**Background**
A university robotics laboratory teaches prosthetics to small groups. It needs a robotic prosthetic hand on a bench stand: a right hand that students can command, watch at work and repair. It isn't worn.

**Goals**
- The hand is of adult size: 170 to 215 mm from wrist to middle fingertip, and 75 to 95 mm across the palm at the knuckles.
- The thumb and each finger open and close on their own command. A free finger goes from straight to fist within 0.5 s.
- It holds an upright cylinder of 35 to 60 mm diameter and 200 g for five minutes, in a room at 25 °C.
- The index fingertip takes 10 N downward, and 10 N horizontally against the closing direction, without damage.
- The stand stays put unfastened under the downward load. For the horizontal load it may be screwed to the bench.
- At least 90 mm is free beneath the fingers for the object.
- Students can see drives turning without opening anything, and can change one drive with hand tools while the hand stays on its stand.

**Constraints**
- Ten are built a year.
- The whole fits within 500 mm long, 350 mm wide and 300 mm high, supply cord apart, and weighs no more than 2 kg.
- Power is 5 V and 25 W from an outside adapter with a 5.5 by 2.1 mm barrel plug. Commands come from a computer over USB. A switch on the product stops all drives.
- It is used indoors, on a dry bench.
- The maker is the laboratory's own prototyping workshop, with desktop printers and a laser cutter. It can't pay for moulds, and one technician assembles each hand with hand tools.

---

**What the loads ask**

Upright cylinders call for a hand that stands on edge, thumb up, with fingers that close horizontally. The 10 N on the index tip then decides the structure. It acts 97 mm from the knuckle, so the knuckle sees 10 × 97 = 970 N mm, either across the hinge or against its straight stop. The grip is gentler: 200 g weighs 2 N, which friction must carry.

**Where five motors go**

Each digit needs its own motor. A micro servo case laid flat is 12 mm thick, and the palm is 16 to 18 mm near the knuckles. With the case flat, its 27 mm spool would stand on edge and stick out of the palm. So the servos sit in a forearm, and 0.6 mm braided polyethylene tendons run to the fingertips.

Three joints a finger and two in the thumb make fourteen hinges on five tendons. A finger that meets an object keeps closing at its other joints, so it wraps.

**Hinges that bend one way only**

A one-piece flexible hinge is tempting. In a 30 MPa elastomer, 18 wide, 3 thick and 8 long, it would need about 240 N mm to bend through 90°. The tendon gives about 84. It would also swing the tip 17 mm sideways under 10 N.

I use an 8.4 mm tongue between two cheeks on a 3 mm steel pin. The pin is pressed into cheeks reamed to 2.97 and runs in a 3.1 bore. Across the bore, the sideways load gives 970 / (6.9 × 8.4² / 6) = 12 MPa. The notch behind it is worse: I estimate 28 MPa.

Against the straight stop, the faces lie at most 5 mm from the axis, so the pin takes at least 970 / 5 = 194 N.

**Opening the fingers again**

A second tendon on the same spool could open the finger. But a fist takes in 31.5 mm of line on the palm side, while a line over the back lengthens by about 21 mm, so one of them goes slack.

An 8 by 1.5 mm silicone strip along the back does it without a drive. Cured silicone keys hold it to each bone but the last, where a screw does, so each hinge stretches its own length. At a fist it pulls about 5.4 N over the knuckle, 31 N mm. With 2 N mm of friction and a tendon lever of 11 mm, an empty fist needs 3 N of tendon.

**Spool, travel and torque**

A servo turns 180°. The spool winds at 11.8 mm radius, so a fist uses 153° and leaves about 5 mm of line for settling. A 10 mm radius would pull harder but use all the travel. At 460°/s the fist takes 0.33 s unloaded.

I choose a metal-geared servo with 0.3 N m at stall and close a grip with a third of that. The line gets 100 / 11.8 = 8.5 N, of which about 7.6 N reaches a knuckle.

- Straight knuckle: 7.6 × 6.05 mm, less 8 N mm for strip and friction, leaves 38 N mm.
- Thumb root: 7.2 × 5.55 mm, less the same, leaves 32 N mm.
- Knuckle at 45°: the lever is 9.7 mm, and about 53 N mm remains.

Pressing 40 mm from the knuckle, four fingers give about 5 N. The palm returns it, so 2 mm rubber pads with a friction coefficient of 0.8 hold roughly 8 N against the 2 N needed. That is at closing torque; once the current is eased, about 3 N may be left at the least favourable diameter if the gears run more freely than I estimate. The tendon passes the three axes at 6.5, 5 and 4.5 mm, so the root pulls hardest and the finger wraps.

**Printing for strength, then drilling**

Ten a year rules out moulds and suits filament printing. PETG serves for palm, bones and forearm. Palm and bones are printed on their backs, so layers run along the tongues. The palm has ten walls, which makes its tongues solid. Pin bores and the bones' tendon channels are drilled to size and the cheeks reamed, because printed holes aren't accurate enough for a press fit. Pads and strips are cut from sheet.

**A stand that doesn't nose over**

A forearm axis 167 mm above the bench leaves about 107 mm under the little finger and puts the thumb's tip at 268 mm. The base is a bonded box of 5 mm laser-cut acrylic.

With its weight of about 16 N acting 117 mm behind the front feet, it noses over at 16 × 117 / 116 = 16 N on the index tip. The floor plate reaches 40 mm forward of the platform for this. Without that, it would go at about 8 N.

From the side it tips at 16 × 142 / 194 = 12 N, but slides at about 7 N. So each foot stands under an ear outside the platform, where an M4 bench screw goes straight down.

The upright is 36 by 12 mm acrylic, held by printed blocks at floor and platform. Load and overhanging weight put 2.6 N m on its 24 by 12 tenon: 2600 / 576 = 4.5 MPa, before the corner raises it. Acrylic sheet varies in thickness, so a plain socket would rattle. A loose jaw and two M4 through-bolts clamp the tenon on both faces.

**Power, heat and wiring**

Five servos at stall draw 5 × 0.89 = 4.5 A, or 22 W. The cord enters a box behind the forearm through a gland, then passes a 2 A slow fuse and a rocker switch that cuts the supply to all drives. A two-layer board on top of the forearm carries an Arduino Nano with USB and keyed sockets, so no plug goes in the wrong way. No electric lead crosses a moving joint.

One stalled servo takes 0.89 A, which the 2 A fuse lets pass while the servo overheats. So a resettable fuse sits under the board beside each socket, in the servo's plus; it holds 0.35 A and is sure to trip at 0.75. Next to it, a 0.1 ohm shunt in the servo's ground gives the module its current reading. Should the program hang, the module's watchdog restarts it, and it begins by opening the hand.

The module reads each servo's current, closes to 0.33 A, then eases to 0.12 A and lets gear friction help to hold. Five servos at 0.12 A give 5 × 5 × 0.12 = 3 W. Four slots in the underside let air in, and 17 slots in the palm side let it out.

**Building and mending it**

1. Build the stand, and clamp the forearm shell to it. The bolts go in through holes in the rear wall.
2. Fit the supply box. Pin the digits, glue the pads, and let the strips' keys cure with the fingers straight.
3. Draw the tendons through PTFE liners, and dowel and screw the palm to the forearm.
4. Fit the bed with its servos, then the board, plugs and spools. Clamp each line just taut under a screw in its spool's face.
5. Drop the tendon guide over the spools, and close the cover.

To change a servo, take off the cover, guide and spools, unplug the leads, and lift the bed out with its servos, since the leads are taped to the cases behind it. The case then slides 4.5 mm aside, which frees its lead, and comes out.

**Check against the brief**

- Hand size: met, 192 mm long and 86 mm across the palm.
- Separate digits: one servo each, but missed until the control program is written and the board's tracks are laid out, since no command reaches a servo before that. Fist in 0.5 s: 0.33 s calculated, to be tested.
- Holding 200 g for five minutes: missed until the control program that limits current is written, and the board's tracks and diodes are laid out for 0.89 A a servo and 4.5 A in all. The model has neither. Then the grip is to be tested. I estimate cases at 54 °C where the servos bear 55, which is thin: if they run hotter, the forearm needs larger air slots or a fan. With friction near 0.5 the largest cylinders may slip, and the pads must then be of a grippier rubber. Should the program hang, a stalled servo overheats unless its resettable fuse trips. A servo left closing at 0.33 A overheats too, at 0.33 / 0.12 = 2.75 times its holding power, and no fuse stops it, only the watchdog. Watchdog and fuses are to be tried: the program hung in mid-grip, then a servo stalled with program and watchdog stopped, to see that its fuse trips, yet carries the closing 0.33 A in a warm bay. If watchdog or fuse fails, the servos need a thermal cut-out before release.
- 10 N on the index tip: to be tested, at the notch behind the knuckle, on the stop faces and at the tenon, which the horizontal load twists. I expect the tip to sink several millimetres as upright and shell give.
- Standing free under 10 N down: met, 16 N by calculation. The side load needs the bench screws.
- Space beneath the fingers: met, 107 mm above the bench, and at least 107 - 8 = 99 mm where the floor plate reaches under the hand in front of the platform.
- Drives in view: met. The window is 88 mm long and shows at least 15 - 6.3 = 8.7 mm of each of the five spools; one of 60 mm from the same rear edge would miss those of thumb and little finger. Whether the cover stays stiff enough, with a 6.5 mm bar between window and vent, has to be tried.
- Changing a drive on the stand: to be tested. Hand tools reach everything, but all five lines must be set again.
- Envelope: met, 409 by 308 by 268 mm.
- Mass: met, about 1.65 kg by volumes, above my working figure of 1.5 kg.
- Supply: met, 22 W of the 25 with all servos stalled. Stop switch: it cuts the adapter's plus, but it is missed until the board has the diode that keeps USB power from the servos, which isn't in the model yet. Commands over USB: the module has the port, but they are missed until the same program and tracks exist.

One straight fingertip presses with only 38 / 97 = 0.4 N. I accept that for a small servo: this hand grips by wrapping, not by poking.

design.py (build123d, millimetres) builds the pieces and their assembly, and ends with product, the parts list, where each made piece names the folder of its shop programs. Its other words: bodies: what moves as one, the first standing still; joins: how the copies of a body hold; joints: a tree, each at 0 in the pose drawn; stops: copies that meet at the end of a range; couples: gears, screws, belts and cables; springs: their two ends; cables: drawn only; order: each copy with the way it comes from, and how far; show: about six seconds of the product at work; in_place: wound, tied or threaded where it sits; carries: the load of its use; yearly: how many are made in a year; spec: the ratings, loads, sizes and flows of such a product; drives: what moves each axis; tools: tool points with their payload. Part 1 of 2:

FILE: design.py
"""Printed five-finger right hand, worked by five servos through tendons, on an acrylic stand."""

import functools
import math
from typing import NamedTuple

from build123d import *


# Hand and forearm are measured from the wrist: x toward the fingertips, y from the back of the
# fingers toward the palm, z up from the forearm's axis.
AXIS_Y = 19
AXIS_Z = 167
HAND = Pos(0, 0, AXIS_Z)
PLAY = 0.3  # between printed faces that move or pass
FIT = 0.2  # on each side, between printed faces that are pushed together
SHEET_PLAY, UPRIGHT_PLAY = 0.5, 0.8  # across acrylic sheet, whose thickness varies by 5%
LEAD = 0.4  # lead-in chamfers
PILOT = {2: 1.6, 2.2: 1.8, 2.9: 2.3}  # for thread-forming screws
PILOT_L = 8
M3_INSERT, M25_INSERT, M2_INSERT = (4, 8), (3.5, 7), (3, 5)  # diameter and depth of the holes for heat-set inserts
CLEAR = {2.2: 2.5, 2.5: 2.9, 2.9: 3.2, 3: 3.4, 4: 4.5}

# Hinges: a round tongue between two cheeks, on an ISO 2338 pin
KNUCKLE_R = 5  # the axis lies this far inside the back
TONGUE_W = 8.4
PIN_D, PIN_L = 3, 16
PIN_BORE, PIN_SEAT = 3.1, 2.97  # it runs in the drilled tongue, and is pressed into both cheeks, which are reamed in line; a drift takes it out
CROWN_R, BLEND_R = 4.5, 2  # the thumb's crown, and the rims of its Vs
TIP_R, TIP_TAPER = 5, 1.1
SWELL_L, BONE_SECTIONS = 13, 11
CHANNEL_D, TENDON_D = 1.5, 0.6
TENDON_PLAY = (CHANNEL_D - TENDON_D) / 2  # a taut tendon lies on the channel's inner wall at straight, and on the outer wall once its hinge bends
MOUTH_D, MOUTH_L = 1.2, 1  # each channel leaves its V square to the face, so the tendon bends over a blunt edge
GROOVE_W = 2  # over a bone's tongue the channel is open, so the tendon lifts out as the hinge bends
LINER_D, LINER_BORE, LINER_END = 2, 1, 12  # PTFE tube from the wrist to a step this far short of the first axis
TIE_D, TIE_X, TIE_Y, TIE_PILOT_L = 5.4, 10.5, 3.5, 7  # pocket of the screw that the tendon is tied to

# Grip pads: natural rubber, glued into shallow seats on the palm side
PAD_T, PAD_SUNK, PAD_W, PAD_R = 2, 0.5, 10, 1.5
PAD_LENGTHS = (16, 8)  # on the first and the second bone of a finger
TIP_PAD_R, TIP_PAD_ARC = 14, 45  # it curves round the fingertip
PALM_PAD_AT, PALM_PAD_L, PALM_PAD_H, PALM_PAD_R, PALM_PAD_RIM = (53, 18, 1), 26, 46, 4, 1.5

# Return strips: silicone of 40 Shore A. A key holds the strip to each bone, so every hinge stretches a length of its own.
# They pull 1 N on a straight finger (6 N mm, against 2 of friction), and at a fist 5.4 N over the knuckle, 4 N and 3 N over the other hinges.
STRIP_W, STRIP_T = 8, 1.5
STRIP_ROOT = 12  # from the first axis back to the screw
STRIP_TIP = 4  # from the tip back to the screw
STRIP_SHORT = 0.06  # the holes are cut this much closer than their screws; the tab pulls the strip on, and is then trimmed
WASHER_T, STRIP_SQUEEZE, STRIP_PILOT_L = 0.5, 0.2, 7
SLEEVE_D = 3.2  # the strip hangs on the washer's smooth sleeve
KEY_D, KEY_FOOT_D, KEY_H = 5, 6, 2  # clear silicone that cures in an undercut pocket and bonds to the stretched strip
STRIP_TORQUE, HINGE_FRICTION = 0.006, 0.002  # N m on a straight hinge


class Digit(NamedTuple):
    root: Location  # on the first axis: x along the straight digit, y toward the palm side
    bones: tuple  # from axis to axis, and to the tip
    sweeps: tuple  # what each hinge can do
    closed: tuple  # the angles at which the servo is stopped
    keys: tuple  # from each axis but the last to the strip's key
    eyes: tuple = (6.5, 5, 4.5)  # the channel passes each axis this far on the palm side: the root pulls hardest, so the digit wraps
    width: float = 18
    thick: float = 16
    waist: float = 0.8  # its radius is this much smaller at the hinges
    drop: float = 5  # its round tip lies this much nearer the back
    curl: float = 0  # share of the closed angles as it stands

    @property
    def angles(self):
        return [self.curl * a for a in self.closed]

    @property
    def frames(self):
        """Where each bone lies."""
        frames = [self.root]
        for before, angle in zip((0, *self.bones), self.angles):
            frames.append(frames[-1] * Pos(before, 0, 0) * Rot(0, 0, angle))
        return frames[1:]


def knuckle(x, z, fan):
    return Pos(x, KNUCKLE_R, z) * Rot(0, -fan, 0)


LONG_BONES, SHORT_BONES = (43, 28, 31), (39, 26, 27)
LONG_KEYS, SHORT_KEYS = (14, 12), (12, 10)
FINGER_SWEEPS, FIST = (90, 90, 80), (88, 85, 55)
THUMB_SWEEPS, THUMB_CLOSED = (63, 85), (60, 80)
THUMB_TURN = 55  # it closes across the palm, toward the fingers
THUMB_ROOT = Pos(14, 11, 41) * Rot(0, 0, -THUMB_TURN) * Rot(0, -90, 0)
DIGITS = {
    "thumb": Digit(THUMB_ROOT, (27, 33), THUMB_SWEEPS, THUMB_CLOSED, keys=(14,), eyes=(6, 4.5), width=21, thick=19, waist=0.4, drop=3),
    "index": Digit(knuckle(82, 24.5, 1.5), LONG_BONES, FINGER_SWEEPS, FIST, LONG_KEYS),
    "middle": Digit(knuckle(90, 4.5, 0), LONG_BONES, FINGER_SWEEPS, FIST, LONG_KEYS, curl=0.3),
    "ring": Digit(knuckle(82, -18.5, -7), LONG_BONES, FINGER_SWEEPS, FIST, LONG_KEYS),
    "little": Digit(knuckle(71, -37.5, -9), SHORT_BONES, FINGER_SWEEPS, FIST, SHORT_KEYS),
}
THUMB, INDEX, MIDDLE, RING, LITTLE = DIGITS.values()
FINGERS = ("index", "middle", "ring", "little")
PIN_SIDE = {"thumb": 1, "index": 1, "middle": 1, "ring": -1, "little": -1}  # the side from which drill and pin come
LINE_PITCH, LINE_Y = 4, 6  # the five tendons side by side in the forearm
LINE_Z = {name: (2 - k) * LINE_PITCH for k, name in enumerate(DIGITS)}

# Palm: rows of x, y of the back, y of the face at the lower and the upper edge, lower z, upper z, corner radius
PALM_ROWS = [(0, -4, 30, 33, -35, 33, 10), (15, -4, 22, 32, -43, 35, 10), (30, -4, 17, 24, -47, 36, 9), (45, -1.5, 16, 19, -48.5, 37, 8),
             (60, -1, 16, 18, -49, 37, 8), (75, -1, 16, 18, -49, 37, 8), (90, -1, 16, 18, -49, 37, 8)]
WRIST_RISE, WRIST_STEP = 3, (33, 38)  # the back is raised from the wrist to this slope
LANES = {"index": (-10.5, 20), "middle": (-15, 15), "ring": (-15, 11), "little": (-20, 11)}  # room across each finger
CORNER_R, CORNERS = 5, {"index": 13, "little": -13}  # the palm's outer corners are rounded, this far beside the knuckles
PLUG_W, PLUG_L = 14, 20  # the thumb's base in its socket
STRIP_ROOM = 4.5  # behind that base, for strip and screw head
LOCK_AT = (-16, 12.5, 4.3)  # seat of the screw that locks the base, from the thumb's first axis
WRIST_SCREWS = [(4.5, -18), (4.5, 18)]  # y, z; a key reaches them when cover and guide are off
WRIST_DOWELS = [(21, -24), (21, 0)]
DOWEL_D, DOWEL_L = 3, 8  # in blind holes on both sides

# Forearm: rows of x and half height; the section is a rounded rectangle about the axis
ARM_ROWS = [(-126, 40), (-108, 41), (-90, 41), (-72, 41), (-54, 41), (-36, 39.5), (-18, 36), (0, 35)]
ARM_L = -ARM_ROWS[0][0]
ARM_HALF_H = max(h for _, h in ARM_ROWS)
ARM_T, ARM_R = 58, 20
ARM_BACK, ARM_INNER = AXIS_Y - ARM_T / 2, AXIS_Y + ARM_T / 2
ARM_EDGES = (4, 3)  # rear and front
WALL, REAR_WALL, BULKHEAD = 2.5, 4, 6
SPLIT_Y = 8  # seam between cover and shell
WINDOW_X, WINDOW_L, WINDOW_H = -72, 88, 30  # it reaches over all five spools
VENT_AT, VENT_L, VENT_W = (-55, -24), 18, 5
GRILLE_AT, GRILLE_SLOT, GRILLE_PITCH, GRILLE_COUNT = (-69, 4), (22, 4), (27, 8), (3, 6)  # in the palm side, over the servos' cases
INTAKE_AT, INTAKE_SLOT, INTAKE_PITCH, INTAKE_COUNT = (-98, 28), (14, 4), 8, 4  # in the underside; the air leaves by the grille and the bay
COVER_SCREWS = [(-23, -28), (-23, 28)]  # x, z
COVER_SEAT_Y, COVER_BOSS_D, SPIGOT_D, SPIGOT_H = 1, 8, 7, 2
LUG_Y, LUG_Z, LUG_W, LUG_L = 13, 27, 7.5, 7  # the cover's rear lugs
BAY_FLOOR_Z, BAY_Y = 34, (-1, 40)  # the board's bay on top
LEAD_SLOT_Y, LEAD_SLOT_W = 37, 6  # a plug passes
CORE_D, CORE_PITCH, SUPPLY_CORE_D = 1, 1.1, 1.3  # the servos' leads and the supply's
LEAD_SLOT_X, BAY_OPENING_X = (-104, -57), (-104, -64)  # the floor is open toward the cover, so leads and plugs go in with the bed
WIRE_HOLE, WIRE_HOLE_D = (33, 0), 7  # y, z

# Drives: MG92B micro servos, 23 x 12 x 31, with a 20-tooth spline
SERVO_L, SERVO_W, SERVO_BELOW, SERVO_ABOVE = 23, 12, 23, 4.5
SERVO_OFFSET = 5.5  # from the shaft to the middle of the case
TAB_L, TAB_T, TAB_PITCH = 32, 2.5, 28
DOME_TOP, SHAFT_TOP, SPLINE_D, SPLINE_TEETH = 8, 12, 4.8, 20
SERVO_LEAD_Z, SPLINE_THREAD_L = -18.5, 5
HORN_L, HORN_HUB_D, HORN_T, HORN_TOP = 20, 7, 1.5, 13
HORN_ROOT_W, HORN_END_W = 6.4, 5  # its arms taper, and are clipped square
SPOOL_D, GROOVE_D, SPOOL_T = 27, 23, 8
SPOOL_RELIEF = 0.7  # comes off the flange toward the servo, so that it runs clear of the upright's socket
WIND_R = (GROOVE_D + TENDON_D) / 2
BED_Y, BED_T = 20.4, 6
SIDE_STEP, LEAD_ROOM = 4.5, 2  # a servo goes in this far aside, where its lead passes a notch, and is slid home
GROOVE_Z = BED_Y - LINE_Y
BED_X, BED_HALF_H, BED_NOSE_HALF_H = (-119, -28, -13), 29, 20  # rear, shoulder and nose
BED_SCREWS = [(-114, -24), (-114, 24), (-46, 0)]  # x, z
POST_D, WEB_T, BOX_BOSS_D = 10, 4, 8
SHROUD_GAP, SHROUD_T, LINE_SLOT_W = 0.5, 1.5, 1.4  # the guide rings each spool closer than a tendon is thick
GUIDE_FRONT, GUIDE_HALF_H = -15, 18
GUIDE_LEGS = [(-20, -13), (-20, 13), (-103, 17)]  # x, z
LEG_D, LEG_SUNK, LEG_FOOT = 8, 1, 4.5
# x of each shaft, the side of its tendon that it lies on, and the way that its case points
DRIVES = {"thumb": (-41, 1, (-1, 0, 0)), "index": (-74, 1, (-1, 0, 0)), "middle": (-103, -1, (0, 0, 1)),
          "ring": (-74, -1, (-1, 0, 0)), "little": (-41, -1, (-1, 0, 0))}
STEP_SIDE = {"thumb": 1, "index": 1, "middle": 1, "ring": -1, "little": -1}  # the side of each case on which its pocket is wider
ANCHOR_WRAP, ANCHOR_R, ANCHOR_D = 15, 8, 4  # the tendon lies this far round the open spool, and comes up to its face here
LINE_SCREW = Rot(0, 0, -50) * Pos(0, ANCHOR_R, GROOVE_Z + SPOOL_T / 2)  # it is drawn taut and clamped under this screw's washer
LINE_WASHER_T = 0.3
SERVO_STALL, SERVO_RATED, SERVO_SPEED = 0.3, 0.1, 460  # N m and degrees a second at 5 V; a grip is closed with a third of stall, and held on less current
STALL_SHARE = 0.89  # of the voltage is left at stall behind a servo's fuse and shunt
TENDON_EFFICIENCY = 0.9  # from the spool through a finger's liner to its knuckle; the thumb's liner bends further
THUMB_EFFICIENCY = 0.85

# Controller board, from its rear corner at the back of the hand
BOARD_L, BOARD_W, BOARD_T, BOARD_LIFT = 58, 34, 1.6, 4
BOARD_X = -113
BOARD = Pos(BOARD_X, 0, BAY_FLOOR_Z + BOARD_LIFT)
BOARD_SCREWS, BOARD_RESTS, BOARD_HOLE_D = [(54, 4), (4, 30)], [(2, 10), (55.5, 18)], 2.5
NANO_AT, NANO_PITCH, NANO_ROWS, NANO_PINS = (40.5, 17.74), 2.54, 15.24, 15  # pin 1 of an Arduino Nano
SOCKET_PITCH, SOCKET_V = 2.5, 23  # JST XH
SOCKET_FIRST, SOCKET_STEP = 51, 7
SOCKET_U = {name: SOCKET_FIRST - k * SOCKET_STEP for k, name in enumerate(("thumb", "little", "ring", "index", "middle"))}
TERMINAL_AT = (14, SOCKET_V)
SERVO_POLES, SUPPLY_POLES = 3, 4  # the supply has two contacts for plus and two for minus
CAPACITOR_AT, CAPACITOR_PITCH = (48, 13.5), 3.5
CHIP_L, CHIP_W = 3.2, 1.6  # fuses and shunts of size 1206, soldered under the board
PLUG_TOP = 9.8
BOARD_TOP = BAY_FLOOR_Z + BOARD_LIFT + BOARD_T

# Supply box
BOX_L, BOX_T, BOX_H, BOX_R, BOX_SUNK = 70, 46, 44, 4, 1
BOX_FRONT = -ARM_L + BOX_SUNK
BOX_END_WALL, LID_T = 3, 3
BOX_SCREWS = [(33, -12), (33, 12)]  # y, z
LID_SCREWS = [(AXIS_Y + y, z) for y in (-18.5, 18.5) for z in (-17.5, 17.5)]
SWITCH_AT, SWITCH_CUT = (-162, 7), (19.4, 13.1)  # x, z; cut-out of a KCD1 rocker, with 0.2 for the printer
FUSE_AT, GLAND_AT, PANEL_HOLE_D = (23, 10), (19, -8), 12.3  # y, z
INLET_AT = (-255, 40, 6)  # the inline socket on the bench

# Stand, from the bench
FOOT_H, SHEET_T, DECK_Z = 3, 5, 70
DECK_X, DECK_L, DECK_W, DECK_R = -80, 230, 260, 6  # far edges
WALL_INSET, WALL_TAB, TAB_SPACING = 10, 30, 120
WALL_H = DECK_Z - FOOT_H - 2 * SHEET_T
HAND_HOLE = (140, 45)  # in the rear wall, for the screws inside
APRON = 40  # the floor plate reaches this much further forward, under the hand
EAR_W, EAR_REACH = 24, 12  # each foot stands under an ear of the floor plate, this far outside the platform, where a driver reaches it
FOOT_D, BENCH_HOLE_D = 18, 5  # an M4 bench screw passes ear and foot, so it clamps the sheet without bending it
UPRIGHT_X, UPRIGHT_W, UPRIGHT_T = -65, 36, 12
TENON_Y, TENON_W, TENON_TOP, TENON_ROOT_R = 25, 24, -26.5, 2
TENON_SCREWS, TENON_SCREW_Z = (19, 31), -32.5  # y and z of two through-bolts; they stand high, where the tenon's moment has fallen away
JAW_T = 6  # the socket's rear wall is a loose jaw, so both faces of the tenon bear whatever the sheet's thickness
SOCKET_WALLS, KEEL_X, KEEL_TOP = (12, 2.5), (-100, -23), -30  # front and side walls; the side walls run on as ribs
NUT_AF, NUT_H, NUT_DEPTH = 7, 3.2, 6  # ISO 4032 M4 nuts drop into the front wall, this far behind its face
BOLT_ROOM = 5  # behind the jaw, for the bolts' heads
ACCESS_D, ACCESS_L = 8, 18  # through the forearm's rear wall and past the bed's post: the bolts go in from outside on a straight driver
BLOCK_L, BLOCK_W, BLOCK_H = 36, 60, 14
BLOCK_LEVELS = (FOOT_H + SHEET_T, DECK_Z)
BLOCK_BOLTS = [(x, y) for x in (-11, 11) for y in (-23, 23)]
BOLT_HOLE_D = 4
CROSS_SCREWS, CROSS_SEAT = (-10, 10), -11  # y and x from the upright's middle
STAND = Pos(UPRIGHT_X, AXIS_Y, 0)

X, Y, Z = Vector(1, 0, 0), Vector(0, 1, 0), Vector(0, 0, 1)
CUT = Mode.SUBTRACT
ON_FACE = (Align.CENTER, Align.CENTER, Align.MIN)
UNDER_FACE = (Align.CENTER, Align.CENTER, Align.MAX)


# ---------------------------------------------------------------- features

def seat(at, out):
    """A place on a face, with z pointing out of it."""
    return Plane(origin=at, z_dir=out).location


def slab(x, y, z, mode=Mode.ADD):
    """A box between three pairs of limits, in the part being built."""
    with Locations(tuple(sum(pair) / 2 for pair in (x, y, z))):
        Box(*(abs(b - a) for a, b in (x, y, z)), mode=mode)


def about(middle, size):
    return middle - size / 2, middle + size / 2


def turned(*outline):
    """A solid about z through (radius, z) corners."""
    with BuildPart() as part:
        with BuildSketch(Plane.XZ):
            Polygon(*outline, align=None)
        revolve(axis=Axis.Z)
    return part.part


def bore(places, d, depth, lead=LEAD, room=None):
    """Holes with a lead-in, down from each place; room: diameter and height kept free above it."""
    mouth = [(d / 2, -lead), (d / 2 + lead, 0)] if lead else [(d / 2, 0)]
    above = [(room[0] / 2, 0), (room[0] / 2, room[1]), (0, room[1])] if room else [(0, 0)]
    tool = turned((0, -depth), (d / 2, -depth), *mouth, *above)
    with Locations(*places):
        add(tool, mode=CUT)


def post(places, d, height):
    """Bosses, down from each place."""
    with Locations(*places):
        Cylinder(d / 2, height, align=UNDER_FACE)


def lofted(rows):
    """A smooth body along x through rounded sections."""
    with BuildPart() as part:
        for x, back, low_face, high_face, z0, z1, radius in rows:
            with BuildSketch(Plane.YZ.offset(x)) as section:
                Polygon((back, z0), (low_face, z0), (high_face, z1), (back, z1), align=None)
                fillet(section.vertices(), radius)
        loft()
    return part.part


def slope(sweep):
    """How far a face of a hinge's V leans from the axis, per mm of depth."""
    return math.tan(math.radians(sweep / 2))


def shoulder_room(sweep, reach=30):
    """What a joint takes from the piece that carries its tongue: a stop face at the back, half the V."""
    with BuildSketch() as room:
        Polygon((-KNUCKLE_R, -reach), (reach, -reach), (reach, reach), (-reach * slope(sweep), reach), (0, 0), (-KNUCKLE_R, 0), align=None)
        Circle(KNUCKLE_R + PLAY)
    return room.sketch


@functools.cache
def tongue(sweep):
    """The round end over which the strip stretches, with the web that carries it."""
    web, rise = KNUCKLE_R + 2, (KNUCKLE_R + 1) * math.cos(math.radians(sweep / 2))
    with BuildPart() as part:
        with BuildSketch():
            Polygon((0, 0), (-rise * slope(sweep), rise), (-web, rise), (-web, -KNUCKLE_R), (0, -KNUCKLE_R), align=None)
            Circle(KNUCKLE_R)
        extrude(amount=TONGUE_W / 2, both=True)
        edge = TONGUE_W / 2
        with BuildPart(mode=CUT):  # lead-in on the end that enters the fork
            with BuildSketch(Plane.XZ):
                for side in (-1, 1):
                    Polygon((KNUCKLE_R - 2 * LEAD, side * (edge + LEAD)), (KNUCKLE_R + LEAD, side * (edge - 2 * LEAD)), (KNUCKLE_R + LEAD, side * (edge + LEAD)), align=None)
            revolve(axis=Axis.Z, revolution_arc=80)
        Cylinder(PIN_BORE / 2, TONGUE_W, mode=CUT)
    return part.part


def edge_x(eye, sweep):
    """How far from its axis a tendon bends out of the channel."""
    return (eye + CHANNEL_D / 2) * slope(sweep) + MOUTH_L / math.cos(math.radians(sweep / 2))


BEFORE = Rot(0, 180, 0)  # from the face beyond an axis to the one before it


def mouth(axis, eye, sweep):
    """Blunts the channel's edge in the face beyond an axis."""
    edge = axis * Pos(edge_x(eye, sweep), eye + CHANNEL_D / 2, 0) * Rot(0, 0, -sweep / 2)
    with Locations(edge * Pos(-MOUTH_L, -MOUTH_D / 2, 0)):
        Cylinder(MOUTH_D / 2, 3 * MOUTH_L, rotation=(0, 90, 0), mode=CUT)


# ---------------------------------------------------------------- fingers and thumb

def fade(distance):
    return math.cos(math.pi / 2 * min(distance / SWELL_L, 1)) ** 2


def tie_seat(digit):
    """In the tip's pocket, the seat of the tendon's screw."""
    return seat((TIE_X, TIE_Y, 0), Y)


def key_seat(digit, k):
    return seat((digit.keys[k], -KNUCKLE_R, 0), -Y)


def make_strip_key():
    return turned((0, -KEY_H), (KEY_FOOT_D / 2, -KEY_H), (KEY_D / 2, 0), (0, 0))


def channel_ends(digit, k):
    """Where the tendon's channel enters and leaves bone k."""
    start = Vector(edge_x(digit.eyes[k], digit.sweeps[k]), digit.eyes[k])
    if k == len(digit.bones) - 1:
        return start, Vector(TIE_X, digit.eyes[k])
    return start, Vector(digit.bones[k] - edge_x(digit.eyes[k + 1], digit.sweeps[k + 1]), digit.eyes[k + 1])


def pad_place(digit, k):
    """Under a flat pad's middle, with z out of the bone; for a fingertip, the centre of its pad's curve."""
    floor, length = digit.thick - KNUCKLE_R - PAD_T, digit.bones[k]
    if k == len(digit.bones) - 1:
        return Pos(length - SWELL_L, floor - TIP_PAD_R, 0)
    middle = (length + floor * (slope(digit.sweeps[k]) - slope(digit.sweeps[k + 1]))) / 2
    return Pos(middle, floor, 0) * Rot(-90, 0, 0)


def tip_pad_outline(thickness, more=0):
    """A fingertip's pad from the side; more: degrees at each end."""
    with BuildSketch() as outline:
        with BuildLine():
            inner, outer = (CenterArc((0, 0), r, 90 + more, -TIP_PAD_ARC - 2 * more) for r in (TIP_PAD_R, TIP_PAD_R + thickness))
            Line(inner @ 0, outer @ 0)
            Line(inner @ 1, outer @ 1)
        make_face()
    return outline.sketch


def pad_room(digit, k):
    """What a pad takes from its bone: the crown, so that only rubber meets the work, and a seat."""
    length, last, at = digit.bones[k], k == len(digit.bones) - 1, pad_place(digit, k).position
    with BuildSketch() as room:
        with Locations((0, digit.thick - KNUCKLE_R - PAD_T + PAD_SUNK)):
            Rectangle(at.X if last else length, 2 * PAD_T, align=Align.MIN)
        with Locations(at):
            if last:
                add(tip_pad_outline(3 * PAD_T, more=math.degrees(FIT / TIP_PAD_R)))
            else:
                Rectangle(PAD_LENGTHS[k] + 2 * FIT, PAD_T, align=(Align.CENTER, Align.MIN))
    return room.sketch


def bone(digit, k):
    """Bone k of a digit, from its own axis: a fork at the root, then a tongue or the fingertip."""
    length, last = digit.bones[k], k == len(digit.bones) - 1
    radius, pad = digit.width / 2, digit.thick - KNUCKLE_R
    padded = last or digit is not THUMB
    top, centre = pad + 0.2, pad - radius
    far = [(length + 1, -KNUCKLE_R), (length + 1, top)] if last else [(length, -KNUCKLE_R), (length, 0), (length - top * slope(digit.sweeps[k + 1]), top)]
    with BuildPart() as part:
        for step in range(BONE_SECTIONS):  # it swells from each hinge to its pad
            x = -KNUCKLE_R - 1 + step * (length + KNUCKLE_R + 1) / (BONE_SECTIONS - 1)
            waist = digit.waist * (fade(abs(x)) + (0 if last else fade(length - x)))
            tip = max(1 - (length - x) / SWELL_L, 0) ** 2 if last else 0
            with BuildSketch(Plane.YZ.offset(x)):
                with Locations(Pos(centre - 2.5 * waist - digit.drop * tip, 0) * Rot(0, 0, 180)):
                    Circle(radius - waist - TIP_TAPER * tip)
        loft()
        if last:
            fillet(part.faces().sort_by(Axis.X)[-1].edges(), TIP_R)
        with BuildSketch() as side:
            Polygon((-KNUCKLE_R, -KNUCKLE_R), *far, (top * slope(digit.sweeps[k]), top), (0, 0), (-KNUCKLE_R, 0), align=None)
            if padded:
                add(pad_room(digit, k), mode=CUT)
            else:
                fillet(side.vertices().group_by(Axis.Y)[-1], CROWN_R)
            Circle(KNUCKLE_R)
        extrude(amount=digit.width, both=True, mode=Mode.INTERSECT)
        if digit is THUMB:
            rims = part.edges().filter_by(GeomType.BSPLINE).filter_by(lambda edge: edge.center().Y > KNUCKLE_R)
            fillet(rims.filter_by_position(Axis.X, 0, TIE_X if last else length), BLEND_R)

        with BuildSketch():  # fork
            with Locations((0, -KNUCKLE_R)):
                SlotCenterToCenter(2 * KNUCKLE_R, 2 * (KNUCKLE_R + PLAY), rotation=90)
        extrude(amount=TONGUE_W / 2 + PLAY, both=True, mode=CUT)
        Cylinder(PIN_SEAT / 2, 2 * digit.width, mode=CUT)
        bore([seat(way * Z * (radius - digit.waist - 0.3), way * Z) for way in (-1, 1)], PIN_SEAT, 1, room=(PIN_BORE + 3 * LEAD, 2))

        if last:
            bore([seat((length - STRIP_TIP, -KNUCKLE_R, 0), -Y)], PILOT[2.2], STRIP_PILOT_L)
            bore([tie_seat(digit)], PILOT[2.2], TIE_PILOT_L, lead=0, room=(TIE_D, top))
        else:
            with Locations((length, 0, 0)):
                add(extrude(shoulder_room(digit.sweeps[k + 1]), amount=digit.width, both=True, mode=Mode.PRIVATE), mode=CUT)
                add(tongue(digit.sweeps[k + 1]))
            with Locations(key_seat(digit, k)):
                add(make_strip_key(), mode=CUT)
        start, end = channel_ends(digit, k)
        way = (end - start).normalized()
        bore([seat(start - way * start.X, -way)], CHANNEL_D, TIE_X if last else length + KNUCKLE_R + 1, lead=0)
        mouth(Pos(), digit.eyes[k], digit.sweeps[k])
        if not last:
            mouth(Pos(length, 0, 0) * BEFORE, digit.eyes[k + 1], digit.sweeps[k + 1])
            with BuildSketch():  # groove: all of the tongue that lies over the channel
                with Locations((length, 0)):
                    Circle(KNUCKLE_R + PLAY / 2)
                split(bisect_by=Plane(origin=end, z_dir=Z.cross(way)))
            extrude(amount=GROOVE_W / 2, both=True, mode=CUT)
    return part.part


def make_proximal_bone():
    return bone(INDEX, 0)


def make_middle_bone():
    return bone(INDEX, 1)


def make_fingertip():
    return bone(INDEX, 2)


def make_little_proximal_bone():
    return bone(LITTLE, 0)


def make_little_middle_bone():
    return bone(LITTLE, 1)


def make_little_fingertip():
    return bone(LITTLE, 2)


def make_thumb_bone():
    return bone(THUMB, 0)


def make_thumb_tip():
    return bone(THUMB, 1)


def flat_pad(length, width, radius):
    with BuildPart() as part:
        with BuildSketch():
            RectangleRounded(length, width, radius)
        extrude(amount=PAD_T)
    return part.part


def make_proximal_pad():
    return flat_pad(PAD_LENGTHS[0], PAD_W, PAD_R)


def make_middle_pad():
    return flat_pad(PAD_LENGTHS[1], PAD_W, PAD_R)


def make_palm_pad():
    return flat_pad(PALM_PAD_L, PALM_PAD_H, PALM_PAD_R)


def make_tip_pad():
    """Cut flat, and drawn as it lies on the fingertip."""
    with BuildPart() as part:
        extrude(tip_pad_outline(PAD_T), amount=PAD_W / 2, both=True)
    return part.part


ON_BACK = Plane.XZ.offset(KNUCKLE_R).location
ROOT_SCREW = Pos(-STRIP_ROOT, 0, 0) * ON_BACK
LOCK_SCREW = seat(LOCK_AT, Y)
PLUG_FACE = PLUG_W - KNUCKLE_R


def make_thumb_base():
    """A square plug with the thumb's first tongue; it stands in the top of the palm."""
    with BuildPart() as part:
        slab((-PLUG_L, 0), (-KNUCKLE_R, PLUG_FACE), about(0, PLUG_W))
        chamfer(part.edges().group_by(Axis.X)[0], 2 * LEAD)
        extrude(shoulder_room(THUMB.sweeps[0]), amount=PLUG_W, both=True, mode=CUT)
        add(tongue(THUMB.sweeps[0]))
        channel = seat((-PLUG_L, THUMB.eyes[0], 0), -X)
        bore([channel], LINER_D + 2 * FIT, PLUG_L - LINER_END)
        bore([channel], CHANNEL_D, PLUG_L + KNUCKLE_R, lead=0)
        mouth(BEFORE, THUMB.eyes[0], THUMB.sweeps[0])
        bore([ROOT_SCREW], PILOT[2.2], STRIP_PILOT_L)
        bore([seat((LOCK_AT[0], PLUG_FACE, LOCK_AT[2]), Y)], PILOT[2.2], PILOT_L)
    return part.part


def strip_pull(digit):
    """How far short the palm-end hole is cut; a standing curl adds its own stretch, so that the strip still pulls at straight."""
    span = STRIP_ROOT + sum(digit.bones) - STRIP_TIP
    return STRIP_SHORT * span + math.radians(sum(digit.angles)) * (KNUCKLE_R + STRIP_T / 2)


def strip(digit):
    """The elastic strip along a digit's back, from the first axis, lying as the digit stands."""
    middle = KNUCKLE_R + STRIP_T / 2
    runs = [*digit.bones[:-1], digit.bones[-1] - STRIP_TIP]
    with BuildPart() as part:
        with BuildLine() as path:
            if digit.curl:
                way = Line((-STRIP_ROOT, -middle), (0, -middle))
                for angle, run in zip(digit.angles, runs):
                    way = JernArc(way @ 1, way % 1, middle, angle)
                    way = Line(way @ 1, way @ 1 + (way % 1) * run)
            else:
                Line((-STRIP_ROOT, -middle), (sum(runs), -middle))
        with BuildSketch(Plane.YZ.offset(-STRIP_ROOT)):
            with Locations((-middle, 0)):
                Rectangle(STRIP_T, STRIP_W)
        sweep(path=path.wire())
        with Locations(*[digit.root.inverse() * place for place in strip_ends(digit)]):
            Cylinder(STRIP_W / 2, STRIP_T, align=ON_FACE)
        line = path.wire()
        with Locations(*[seat(line @ share, (line % share).cross(Z)) for share in (strip_pull(digit) / line.length, 1)]):
            Cylinder(SLEEVE_D / 2, 2 * STRIP_T, mode=CUT)
    return part.part


def strip_ends(digit):
    return digit.root * ROOT_SCREW, digit.frames[-1] * Pos(digit.bones[-1] - STRIP_TIP, 0, 0) * ON_BACK


def make_finger_strip():
    return strip(INDEX)


def make_middle_strip():
    return strip(MIDDLE)


def make_little_strip():
    return strip(LITTLE)


def make_thumb_strip():
    return strip(THUMB)


# ---------------------------------------------------------------- palm

def way_through_palm(name):
    """A tendon's way from the wrist to its digit; it bends to a radius of 10 at the least."""
    digit = DIGITS[name]
    start, end = Vector(0, LINE_Y, LINE_Z[name]), (digit.root * Pos(-PLUG_L if digit is THUMB else -LINER_END, digit.eyes[0], 0)).position
    third = (end - start).length / 3
    return Edge.make_bezier(start, start + X * third * (2 if digit is THUMB else 1), end - Plane(digit.root).x_dir * third, end)


def liner(name):
    """It is pushed in to its step and cut flush at the wrist, where the bulkhead shuts it in."""
    way = way_through_palm(name)
    with BuildPart() as part:
        with BuildSketch(Plane(origin=way @ 0, z_dir=X)):
            Circle(LINER_D / 2)
            Circle(LINER_BORE / 2, mode=CUT)
        sweep(path=way)
        if name == "thumb":  # on into the thumb's base
            extrude(part.faces().filter_by(GeomType.PLANE).sort_by(Axis.Z)[-1], amount=PLUG_L - LINER_END)
    return part.part


PALM_PAD = Pos(PALM_PAD_AT) * Rot(-90, 0, 0)


def make_palm():
    with BuildPart() as part:
        add(lofted(PALM_ROWS))
        with BuildSketch():  # flat back for the strips, raised at the wrist
            Polygon((-1, -10), (100, -10), (100, 0), (WRIST_STEP[1], 0), (WRIST_STEP[0], -WRIST_RISE), (-1, -WRIST_RISE), align=None)
        extrude(amount=60, both=True, mode=CUT)

        for name in FINGERS:
            low, high = LANES[name]
            room = extrude(shoulder_room(FINGER_SWEEPS[0]), amount=high - low, dir=Z, mode=Mode.PRIVATE)
            with Locations(DIGITS[name].root * Pos(0, 0, low)):
                add(room, mode=CUT)
        for name, edge in CORNERS.items():
            with BuildSketch(Plane(DIGITS[name].root * Rot(0, 0, FINGER_SWEEPS[0] / 2) * Rot(math.copysign(90, edge), 0, 0))):
                with Locations((FIT - CORNER_R, abs(edge) - CORNER_R)):
                    Rectangle(2 * CORNER_R, 2 * CORNER_R, align=Align.MIN)
                    Circle(CORNER_R, mode=CUT)
            extrude(amount=30, both=True, mode=CUT)
        roots = [DIGITS[name].root for name in FINGERS]
        with Locations(*roots):
            add(tongue(FINGER_SWEEPS[0]))
        bore([root * ROOT_SCREW for root in roots], PILOT[2.2], STRIP_PILOT_L)

        scoop = extrude(shoulder_room(THUMB.sweeps[0], reach=35), amount=THUMB.width / 2 + 1, both=True, mode=Mode.PRIVATE)
        with Locations(THUMB.root):  # room for the thumb to close, and the socket for its base
            add(scoop, mode=CUT)
            slab((-PLUG_L, 0), (-KNUCKLE_R - 2 * FIT, PLUG_FACE), about(0, PLUG_W + 2 * FIT), CUT)
            slab((-STRIP_ROOT - STRIP_W / 2 - 1, 0), (-KNUCKLE_R - STRIP_ROOM, 0), about(0, STRIP_W + 1), CUT)
        bore([THUMB.root * LOCK_SCREW], CLEAR[2.2], LOCK_AT[1], lead=0, room=(5, 20))

        with BuildSketch(Plane(PALM_PAD).offset(PAD_SUNK)):  # level land and seat of the pad
            RectangleRounded(PALM_PAD_L + 2 * PALM_PAD_RIM, PALM_PAD_H + 2 * PALM_PAD_RIM, PALM_PAD_R + PALM_PAD_RIM)
        extrude(amount=-2 * PAD_T)
        with BuildSketch(Plane(PALM_PAD)):
            RectangleRounded(PALM_PAD_L + 2 * FIT, PALM_PAD_H + 2 * FIT, PALM_PAD_R + FIT)
        extrude(amount=3 * PAD_T, mode=CUT)

        for name in DIGITS:  # channels for the liners, with a lead-in at the wrist
            way = way_through_palm(name)
            with BuildSketch(Plane(origin=way @ 0, z_dir=X)):
                Circle(LINER_D / 2 + FIT)
            sweep(path=way, mode=CUT)
            with Locations(seat(way @ 0, X)):
                Cone(LINER_D / 2 + 1.5 * LEAD, LINER_BORE / 2, 1.5, align=ON_FACE, mode=CUT)
        for digit in (DIGITS[name] for name in FINGERS):
            bore([digit.root * seat((-LINER_END - 1, digit.eyes[0], 0), -X)], CHANNEL_D, LINER_END + KNUCKLE_R, lead=0)
            mouth(digit.root * BEFORE, digit.eyes[0], digit.sweeps[0])

        bore([seat((0, y, z), -X) for y, z in WRIST_SCREWS], *M3_INSERT, lead=0)
        bore([seat((0, y, z), -X) for y, z in WRIST_DOWELS], DOWEL_D + FIT, DOWEL_L / 2)
    return part.part


# ---------------------------------------------------------------- forearm

def arm_body(inset):
    return lofted([(x, ARM_BACK + inset, ARM_INNER - inset, ARM_INNER - inset, inset - h, h - inset, ARM_R - inset) for x, h in ARM_ROWS])


@functools.cache
def arm_skin():
    with BuildPart() as part:
        add(arm_body(0))
        for end, radius in zip((0, -1), ARM_EDGES):
            fillet(part.faces().sort_by(Axis.X)[end].edges(), radius)
        with BuildSketch(Plane.YZ.offset(BOX_FRONT)):  # seat of the supply box
            with Locations((AXIS_Y, 0)):
                RectangleRounded(BOX_T + 2 * FIT, BOX_H + 2 * FIT, BOX_R + FIT)
        extrude(amount=-2 * BOX_SUNK, mode=CUT)
    return part.part


@functools.cache
def arm_room():
    with BuildPart() as part:
        add(arm_body(WALL))
        slab((REAR_WALL - ARM_L, -BULKHEAD), about(0, 200), about(0, 200), Mode.INTERSECT)
    return part.part


BAY_X = (BOARD_X - 1, BOARD_X + BOARD_L + 1)
COVER_SEATS = [seat((x, COVER_SEAT_Y, z), -Y) for x, z in COVER_SCREWS]
COVER_BOSS_TOPS = [seat((x, SPLIT_Y - SPIGOT_H, z), -Y) for x, z in COVER_SCREWS]
LUG_SEATS = [seat((BOX_FRONT, LUG_Y, side * LUG_Z), -X) for side in (-1, 1)]
LUG_INSERTS = [seat((REAR_WALL - ARM_L, LUG_Y, side * LUG_Z), -X) for side in (-1, 1)]
TENON_REAR, TENON_FRONT = about(UPRIGHT_X, UPRIGHT_T)
SOCKET_REAR, SOCKET_FRONT = TENON_REAR - JAW_T, TENON_FRONT + SOCKET_WALLS[0]
TENON_SEATS = [seat((SOCKET_REAR, y, TENON_SCREW_Z), -X) for y in TENON_SCREWS]
NUT_SEATS = [Plane(origin=(TENON_FRONT + NUT_DEPTH, y, TENON_SCREW_Z), x_dir=Z, z_dir=X).location for y in TENON_SCREWS]
WRIST_SEATS = [seat((-BULKHEAD, y, z), -X) for y, z in WRIST_SCREWS]
WRIST_EYES = [seat((0, LINE_Y, z), X) for z in LINE_Z.values()]  # a tendon passes, its liner doesn't
BOX_INSERTS = [seat((BOX_FRONT, y, z), -X) for y, z in BOX_SCREWS]
BED_POSTS = [seat((x, BED_Y + BED_T, z), -Y) for x, z in BED_SCREWS]


def make_forearm_shell():
    """The palm-side body of the forearm, with the wrist bulkhead, the board's bay and the upright's socket."""
    with BuildPart() as room:
        add(arm_room())
        slab((BAY_X[0] - WALL, BAY_X[1] + WALL), (0, ARM_INNER), (BAY_FLOOR_Z - WALL, 60), CUT)
        near, far = about(TENON_Y, TENON_W + 2 * FIT)
        slab((TENON_FRONT, SOCKET_FRONT), (near, far), (-60, TENON_TOP), CUT)  # the socket's front wall
        for span in ((near - SOCKET_WALLS[1], near), (far, ARM_INNER)):  # its side walls, and ribs that spread its moment
            slab((SOCKET_REAR, SOCKET_FRONT), span, (-60, TENON_TOP), CUT)
            slab(KEEL_X, span, (-60, KEEL_TOP), CUT)
        with Locations(*BED_POSTS):
            Cylinder(POST_D / 2, ARM_T, align=UNDER_FACE, mode=CUT)
        for x, z in BED_SCREWS[:2]:  # webs that take the tendons' pull into the rear wall
            slab((-ARM_L, x), (BED_Y + BED_T, ARM_INNER), about(z, WEB_T), CUT)
        with Locations(*COVER_BOSS_TOPS):
            Cylinder(COVER_BOSS_D / 2, ARM_T, align=UNDER_FACE, mode=CUT)
        for x, z in COVER_SCREWS:  # webs from those bosses to the wall
            slab(about(x, WEB_T), (SPLIT_Y, ARM_INNER), (z, 2 * z), CUT)
        with Locations(*BOX_INSERTS):
            Cylinder(BOX_BOSS_D / 2, M3_INSERT[1], align=UNDER_FACE, mode=CUT)

    with BuildPart() as part:
        add(arm_skin())
        add(room.part, mode=CUT)
        slab((-ARM_L - 1, -BULKHEAD), (ARM_BACK - 1, SPLIT_Y), about(0, 200), CUT)
        post(COVER_BOSS_TOPS, SPIGOT_D, SPIGOT_H)  # spigots that locate the cover
        bore(COVER_BOSS_TOPS, *M25_INSERT, lead=0)
        bore(LUG_SEATS, CLEAR[2.5], REAR_WALL, lead=0, room=(5, 2))

        slab(BAY_X, BAY_Y, (BAY_FLOOR_Z, 60), CUT)
        slab(BAY_X, (0, SPLIT_Y), (BAY_FLOOR_Z - WALL, BAY_FLOOR_Z))
        post([BOARD * Pos(*at) for at in BOARD_SCREWS], 5.5, BOARD_LIFT)
        post([BOARD * Pos(*at) for at in BOARD_RESTS], 3, BOARD_LIFT)
        bore([BOARD * Pos(*at) for at in BOARD_SCREWS], PILOT[2.2], BOARD_LIFT + WALL)
        slab(LEAD_SLOT_X, about(LEAD_SLOT_Y, LEAD_SLOT_W), (BAY_FLOOR_Z - WALL - 1, BAY_FLOOR_Z), CUT)
        slab(BAY_OPENING_X, BAY_Y, (BAY_FLOOR_Z - WALL - 1, BAY_FLOOR_Z), CUT)

        with BuildSketch(Plane.YZ.offset(TENON_FRONT)):  # the socket's mouth; its lead-in clears the tenon's root
            Polygon((near, TENON_TOP), (near, TENON_ROOT_R - ARM_HALF_H), (near - 2 * TENON_ROOT_R, -TENON_ROOT_R - ARM_HALF_H),
                    (far, -TENON_ROOT_R - ARM_HALF_H), (far, TENON_TOP), align=None)
        extrude(amount=-UPRIGHT_T - UPRIGHT_PLAY, mode=CUT)
        bore([place * Pos(0, 0, -NUT_DEPTH) * BEFORE for place in NUT_SEATS], CLEAR[4], SOCKET_WALLS[0])
        with BuildSketch(*NUT_SEATS):  # slots that hold the nuts from turning
            RegularPolygon(NUT_AF / 2 + FIT, 6, major_radius=False)
            Rectangle(TENON_TOP - TENON_SCREW_Z, NUT_AF + 2 * FIT, align=(Align.MIN, Align.CENTER))
        extrude(amount=NUT_H + 2 * FIT, mode=CUT)
        bore([seat((-ARM_L, y, TENON_SCREW_Z), -X) for y in TENON_SCREWS], ACCESS_D, ACCESS_L, lead=0)
        bore(BED_POSTS, PILOT[2.9], 10)

        bore(WRIST_SEATS, CLEAR[3], BULKHEAD, lead=0)
        bore([seat((0, y, z), X) for y, z in WRIST_DOWELS], DOWEL_D + 2 * FIT, DOWEL_L / 2 + PLAY)
        bore(WRIST_EYES, CHANNEL_D, BULKHEAD, lead=0)

        bore(BOX_INSERTS, *M3_INSERT, lead=0)
        bore([seat((BOX_FRONT, *WIRE_HOLE), -X)], WIRE_HOLE_D, REAR_WALL)

        with BuildSketch(Plane.XZ.offset(-ARM_INNER - 1)):  # grille and intake
            with Locations(GRILLE_AT):
                with GridLocations(*GRILLE_PITCH, *GRILLE_COUNT):
                    SlotOverall(*GRILLE_SLOT)
            with Locations((GRILLE_AT[0] + GRILLE_PITCH[0], 0)):  # the wall stays whole under the bed's middle post
                Rectangle(*GRILLE_PITCH, mode=CUT)
        extrude(amount=3 * WALL, mode=CUT)
        with BuildSketch(Plane.XY.offset(-ARM_HALF_H - 1)):
            with Locations(INTAKE_AT):
                with GridLocations(INTAKE_PITCH, 0, INTAKE_COUNT, 1):
                    SlotOverall(*INTAKE_SLOT, rotation=90)
        extrude(amount=3 * WALL, mode=CUT)
    return part.part


def make_tenon_jaw():
    """It stands on the forearm's floor between the socket's side walls, in line with the bolts."""
    inset = WALL + FIT
    with BuildPart() as part:
        with BuildSketch(Plane.YZ.offset(SOCKET_REAR)):
            with Locations((AXIS_Y, 0)):
                RectangleRounded(ARM_T - 2 * inset, 2 * (ARM_HALF_H - inset), ARM_R - inset)
            with Locations((TENON_Y, TENON_TOP)):
                Rectangle(TENON_W, ARM_HALF_H, align=(Align.CENTER, Align.MAX), mode=Mode.INTERSECT)
        extrude(amount=JAW_T)
        chamfer(part.edges().group_by(Axis.X)[-1], LEAD)
        bore(TENON_SEATS, CLEAR[4], JAW_T, lead=0)
    return part.part


def make_forearm_cover():
    """The back of the forearm, with the window over the spools."""
    inner_rear = REAR_WALL - ARM_L
    with BuildPart() as room:
        add(arm_room())
        with Locations(*[seat((x, SPLIT_Y, z), -Y) for x, z in COVER_SCREWS]):
            Cylinder(COVER_BOSS_D / 2 + 1, ARM_T, align=ON_FACE, mode=CUT)

    with BuildPart() as part:
        add(arm_skin())
        add(room.part, mode=CUT)
        slab((-ARM_L - 1, -BULKHEAD - PLAY), (ARM_BACK - 1, SPLIT_Y), about(0, 200), Mode.INTERSECT)
        slab(BAY_X, BAY_Y, (BAY_FLOOR_Z - WALL - PLAY, 60), CUT)
        with BuildSketch(Plane.XZ):
            with Locations((WINDOW_X, 0)):
                RectangleRounded(WINDOW_L, WINDOW_H, 2)
            with Locations(VENT_AT):
                SlotOverall(VENT_L, VENT_W)
        extrude(amount=ARM_T, mode=CUT)

        bore([seat((x, SPLIT_Y, z), Y) for x, z in COVER_SCREWS], SPIGOT_D + 2 * FIT, SPIGOT_H)
        bore(COVER_SEATS, CLEAR[2.5], SPLIT_Y, lead=0, room=(5, 20))
        for side in (-1, 1):
            slab((inner_rear, inner_rear + LUG_L), (0, LUG_Y + LUG_W / 2), about(side * LUG_Z, LUG_W))
        bore(LUG_INSERTS, *M25_INSERT, lead=0)
    return part.part


# ---------------------------------------------------------------- drives

def servo_place(name):
    """On the bed, at the servo's shaft, with z along the shaft."""
    x, side, case = DRIVES[name]
    return Plane(origin=(x, BED_Y, LINE_Z[name] + side * WIND_R), x_dir=case, z_dir=-Y).location


def line_travel(digit):
    """Line taken in from straight to closed: each hinge shortens the chord between the two edges across its V."""
    chord = lambda eye, sweep, angle: 2 * (edge_x(eye, sweep) * math.cos(math.radians(angle / 2)) - (eye + TENDON_PLAY) * math.sin(math.radians(angle / 2)))
    return sum(chord(eye, sweep, 0) - chord(eye, sweep, angle) for eye, sweep, angle in zip(digit.eyes, digit.sweeps, digit.closed))


def spool_travel(digit):
    return math.degrees(line_travel(digit) / WIND_R)


def spool_place(name):
    """The servo's place, turned so that y points at the tendon's anchor."""
    x, side, _ = DRIVES[name]
    wound = ANCHOR_WRAP + DIGITS[name].curl * spool_travel(DIGITS[name])
    return Plane(origin=servo_place(name).position, x_dir=-side * X, z_dir=-Y).location * Rot(0, 0, -side * wound)


TAB_HOLES = [Pos(SERVO_OFFSET + side * TAB_PITCH / 2, 0, 0) for side in (-1, 1)]
LEG_SEATS = [seat((x, BED_Y + LEG_SUNK, z), -Y) for x, z in GUIDE_LEGS]
GUIDE_SEATS = [place * Pos(0, 0, LEG_FOOT) for place in LEG_SEATS]


def make_servo_bed():
    rear, shoulder, nose = BED_X
    servos = [servo_place(name) for name in DRIVES]
    with BuildPart() as part:
        with BuildSketch(Plane.XZ.offset(-BED_Y)) as plate:
            Polygon((rear, -BED_HALF_H), (shoulder, -BED_HALF_H), (shoulder, -BED_NOSE_HALF_H), (nose, -BED_NOSE_HALF_H),
                    (nose, BED_NOSE_HALF_H), (shoulder, BED_NOSE_HALF_H), (shoulder, BED_HALF_H), (rear, BED_HALF_H), align=None)
            fillet(plate.vertices(), 3)
        extrude(amount=-BED_T)
        lead_end, far_end = about(SERVO_OFFSET, SERVO_L + 2 * PLAY)
        notch = (SOCKET_REAR - BOLT_ROOM, DRIVES["little"][0] - lead_end)  # passes the upright's socket and its bolts' heads
        slab(notch, (BED_Y, BED_Y + BED_T), (-BED_HALF_H, TENON_TOP + SHEET_PLAY), CUT)
        near, wide = -SERVO_W / 2 - PLAY, SERVO_W / 2 + PLAY + SIDE_STEP
        for place, side in zip(servos, STEP_SIDE.values()):
            with Locations(place):
                slab((lead_end, far_end), (side * near, side * wide), (-BED_T, 0), CUT)
                slab((lead_end - LEAD_ROOM, lead_end), (side * (SIDE_STEP - LEAD_ROOM), side * wide), (-BED_T, 0), CUT)
        bore([place * hole for place in servos for hole in TAB_HOLES], PILOT[2], BED_T, lead=0)
        bore([seat((x, BED_Y, z), -Y) for x, z in BED_SCREWS], CLEAR[2.9], BED_T)
        bore([place * Pos(0, 0, LEG_SUNK) for place in LEG_SEATS], LEG_D + 2 * FIT, LEG_SUNK)
        bore(LEG_SEATS, PILOT[2.2], BED_T - LEG_SUNK, lead=0)
    return part.part

def make_tendon_guide():
    """A comb with a ring round each spool. It drops over the taut tendons, and keeps a slack one in its groove and off its neighbours."""
    face, back = about(LINE_Y, SPOOL_T)
    shafts = {name: (servo_place(name).position.X, servo_place(name).position.Z) for name in DRIVES}
    (front_x, _), (rear_x, rear_z), (leg_x, leg_z) = shafts["thumb"], shafts["middle"], GUIDE_LEGS[-1]
    with BuildPart() as part:
        with BuildSketch(Plane.XZ.offset(-face)):
            with Locations(*shafts.values()):
                Circle(SPOOL_D / 2 + SHROUD_GAP + SHROUD_T)
            with Locations((front_x, 0)):  # no tendon lies on the outer front quarter of these two spools
                Rectangle(SPOOL_D + 6, 100, align=(Align.MIN, Align.CENTER), mode=CUT)
            Polygon((rear_x, rear_z), (front_x, -GUIDE_HALF_H), (GUIDE_FRONT, -GUIDE_HALF_H), (GUIDE_FRONT, GUIDE_HALF_H), (front_x, GUIDE_HALF_H),
                    (leg_x, leg_z + LEG_D / 2), (leg_x - LEG_D / 2, leg_z), (leg_x - LEG_D / 2, rear_z), align=None)
            with Locations(*shafts.values()):
                Circle(SPOOL_D / 2 + SHROUD_GAP, mode=CUT)
        extrude(amount=-SPOOL_T)
        with Locations(*LEG_SEATS):
            add(turned((0, 0), (LEG_D / 2 - LEAD, 0), (LEG_D / 2, LEAD), (LEG_D / 2, BED_Y + LEG_SUNK - face), (0, BED_Y + LEG_SUNK - face)))
        bore(GUIDE_SEATS, CLEAR[2.2], LEG_FOOT, lead=0, room=(5, BED_Y))
        for name, (x, _) in shafts.items():
            slab((x, GUIDE_FRONT), (LINE_Y - LINE_SLOT_W / 2, back), about(LINE_Z[name], LINE_SLOT_W), CUT)
    return part.part


def horn_outline(more=0.0):
    with BuildSketch() as outline:
        Circle(HORN_HUB_D / 2 + more)
        end, root, tip = HORN_L / 2 + more, HORN_ROOT_W / 2 + more, HORN_END_W / 2 + more
        Polygon((-end, -tip), (0, -root), (end, -tip), (end, tip), (0, root), (-end, tip), align=None)
    return outline.sketch


def make_spool():
    """A V-grooved spool that is keyed by the horn in its recess; the tendon's length is set at a screw in its face."""
    low, high = GROOVE_Z - SPOOL_T / 2 + SPOOL_RELIEF, GROOVE_Z + SPOOL_T / 2
    rim, root, flank = SPOOL_D / 2, GROOVE_D / 2, (SPOOL_D - GROOVE_D) / 2
    with BuildPart() as part:
        with BuildSketch(Plane.XZ):
            Polygon((0, low), (rim, low), (rim, GROOVE_Z - 0.5 - flank), (root, GROOVE_Z - 0.5), (root, GROOVE_Z + 0.5),
                    (rim, GROOVE_Z + 0.5 + flank), (rim, high), (0, high), align=None)
        revolve(axis=Axis.Z)
        extrude(Pos(0, 0, low) * horn_outline(FIT), amount=HORN_TOP - low, dir=Z, mode=CUT)
        bore([Pos(0, 0, high)], CLEAR[2.5], SPOOL_T)
        bore([Pos(0, ANCHOR_R, high)], ANCHOR_D, high - GROOVE_Z + 1)
        bore([LINE_SCREW], *M2_INSERT, lead=0)
        bore([seat((0, rim, GROOVE_Z), Y)], ANCHOR_D / 2, rim - ANCHOR_R, lead=0)
    return part.part


# ---------------------------------------------------------------- electrics

NANO_HOLES = [(-k * NANO_PITCH, -row) for k in range(NANO_PINS) for row in (0, NANO_ROWS)]
SOCKET_HOLES, TERMINAL_HOLES = ([(0, k * SOCKET_PITCH) for k in range(poles)] for poles in (SERVO_POLES, SUPPLY_POLES))
CAPACITOR_HOLES = [(0, 0), (CAPACITOR_PITCH, 0)]
SOCKETS_AT = [(u, SOCKET_V) for u in SOCKET_U.values()]


def make_controller_board():
    with BuildPart() as part:
        with BuildSketch():
            Rectangle(BOARD_L, BOARD_W, align=Align.MIN)
            with Locations(*BOARD_SCREWS):
                Circle(BOARD_HOLE_D / 2, mode=CUT)
            for places, holes, d in (([NANO_AT], NANO_HOLES, 1), (SOCKETS_AT, SOCKET_HOLES, 0.95), ([TERMINAL_AT], TERMINAL_HOLES, 0.95), ([CAPACITOR_AT], CAPACITOR_HOLES, 0.8)):
                with Locations(*places):
                    with Locations(*holes):
                        Circle(d / 2, mode=CUT)
        extrude(amount=BOARD_T)
    return part.part


BOX_REAR = BOX_FRONT - BOX_L + LID_T
BOX_SEATS = [seat((BOX_FRONT - BOX_END_WALL, y, z), -X) for y, z in BOX_SCREWS]
LID_SEATS = [seat((BOX_REAR - LID_T, y, z), -X) for y, z in LID_SCREWS]
SWITCH_SEAT = Plane(origin=(SWITCH_AT[0], AXIS_Y - BOX_T / 2, SWITCH_AT[1]), x_dir=X, z_dir=-Y).location
FUSE_SEAT, GLAND_SEAT = (Plane(origin=(BOX_REAR - LID_T, *at), x_dir=Y, z_dir=-X).location for at in (FUSE_AT, GLAND_AT))


def box_inside(less=0.0):
    """The room in the supply box, between its corner posts."""
    with BuildSketch() as inside:
        with Locations((AXIS_Y, 0)):
            Rectangle(BOX_T - 2 * (WALL + less), BOX_H - 2 * (WALL + less))
        with Locations(*LID_SCREWS):
            Circle(3 + less, mode=CUT)
    return inside.sketch


def make_supply_box():
    with BuildPart() as part:
        with BuildSketch(Plane.YZ.offset(BOX_REAR)):
            with Locations((AXIS_Y, 0)):
                RectangleRounded(BOX_T, BOX_H, BOX_R)
        extrude(amount=BOX_L - LID_T)
        chamfer(part.edges().group_by(Axis.X)[-1], LEAD)
        extrude(Plane.YZ.offset(BOX_REAR) * box_inside(), amount=BOX_L - LID_T - BOX_END_WALL, dir=X, mode=CUT)
        bore(BOX_SEATS, CLEAR[3], BOX_END_WALL, lead=0)
        bore([seat((BOX_FRONT - BOX_END_WALL, *WIRE_HOLE), -X)], WIRE_HOLE_D, BOX_END_WALL)
        bore([place * Pos(0, 0, -LID_T) for place in LID_SEATS], PILOT[2.2], PILOT_L)
        with Locations(SWITCH_SEAT):
            Box(*SWITCH_CUT, 2 * WALL, mode=CUT)
    return part.part


def make_supply_lid():
    with BuildPart() as part:
        with BuildSketch(Plane.YZ.offset(BOX_REAR)):
            with Locations((AXIS_Y, 0)):
                RectangleRounded(BOX_T, BOX_H, BOX_R)
        extrude(amount=-LID_T)
        chamfer(part.edges().group_by(Axis.X)[0], LEAD)
        extrude(Plane.YZ.offset(BOX_REAR) * box_inside(FIT), amount=1, dir=X)  # spigot
        bore(LID_SEATS, CLEAR[2.2], LID_T, lead=0)
        bore([FUSE_SEAT, GLAND_SEAT], PANEL_HOLE_D, LID_T + 1, lead=0)
    return part.part


# ---------------------------------------------------------------- stand

SHOULDER_Z = AXIS_Z - ARM_HALF_H
WALL_X, WALL_Y = DECK_L / 2 - WALL_INSET, DECK_W / 2 - WALL_INSET
CROSS_HOLES = [(y, level + BLOCK_H / 2) for level in BLOCK_LEVELS for y in CROSS_SCREWS]
TENON_HOLES = [(y - AXIS_Y, AXIS_Z + TENON_SCREW_Z) for y in TENON_SCREWS]
FLOOR_X = DECK_X - UPRIGHT_X + APRON / 2
FOOT_SPACING = (DECK_L + APRON - EAR_W, DECK_W + 2 * EAR_REACH)
FEET = [(FLOOR_X + end * FOOT_SPACING[0] / 2, side * FOOT_SPACING[1] / 2) for end in (-1, 1) for side in (-1, 1)]


def upright_outline():
    with BuildSketch() as outline:
        with Locations((0, BLOCK_LEVELS[0])):
            Rectangle(UPRIGHT_W, SHOULDER_Z - BLOCK_LEVELS[0], align=(Align.CENTER, Align.MIN))
        with Locations((TENON_Y - AXIS_Y, SHOULDER_Z)):
            Rectangle(TENON_W, AXIS_Z + TENON_TOP - SHOULDER_Z, align=(Align.CENTER, Align.MIN))
        levels = outline.vertices().group_by(Axis.Y)
        chamfer(levels[0] + levels[-1], 0.8)
        fillet(outline.vertices().sort_by_distance((TENON_Y - AXIS_Y - TENON_W / 2, SHOULDER_Z))[0], TENON_ROOT_R)
    return outline.sketch


def make_upright():
    """It stands on the floor plate and passes the platform. It is tapped M3 for the blocks; the forearm's bolts pass clear through its tenon."""
    with BuildPart() as part:
        extrude(Plane.YZ * upright_outline(), amount=UPRIGHT_T / 2, both=True)
        for holes, d in ((CROSS_HOLES, 3), (TENON_HOLES, CLEAR[4])):
            bore([seat((-UPRIGHT_T / 2, y, z), -X) for y, z in holes], d, UPRIGHT_T, lead=0)
    return part.part


def make_stand_block():
    with BuildPart() as part:
        Box(BLOCK_L, BLOCK_W, BLOCK_H, align=ON_FACE)
        fillet(part.edges().filter_by(Axis.Z), 1.5)
        slab((-UPRIGHT_T / 2, UPRIGHT_T / 2 + UPRIGHT_PLAY), about(0, UPRIGHT_W + 2 * FIT), (0, BLOCK_H), CUT)  # the screws draw the upright to the rear wall
        chamfer(part.edges().group_by(Axis.Z)[-1], 0.6)
        bore([seat((x, y, 0), -Z) for x, y in BLOCK_BOLTS], *M3_INSERT, lead=0)
        bore([seat((CROSS_SEAT, y, BLOCK_H / 2), -X) for y in CROSS_SCREWS], CLEAR[3], -CROSS_SEAT, lead=0, room=(6.4, BLOCK_L))
    return part.part


def deck(outline):
    """Platform or floor plate, from the upright's axis, with slots for the walls and holes for a block."""
    with BuildPart() as part:
        with BuildSketch():
            add(outline)
            with Locations((DECK_X - UPRIGHT_X, 0)):
                with GridLocations(2 * WALL_X, TAB_SPACING, 2, 2):
                    Rectangle(SHEET_T + SHEET_PLAY, WALL_TAB + 2 * FIT, mode=CUT)
                with GridLocations(TAB_SPACING, 2 * WALL_Y, 2, 2):
                    Rectangle(WALL_TAB + 2 * FIT, SHEET_T + SHEET_PLAY, mode=CUT)
            with Locations(*BLOCK_BOLTS):
                Circle(BOLT_HOLE_D / 2, mode=CUT)
        extrude(amount=SHEET_T)
    return part.part
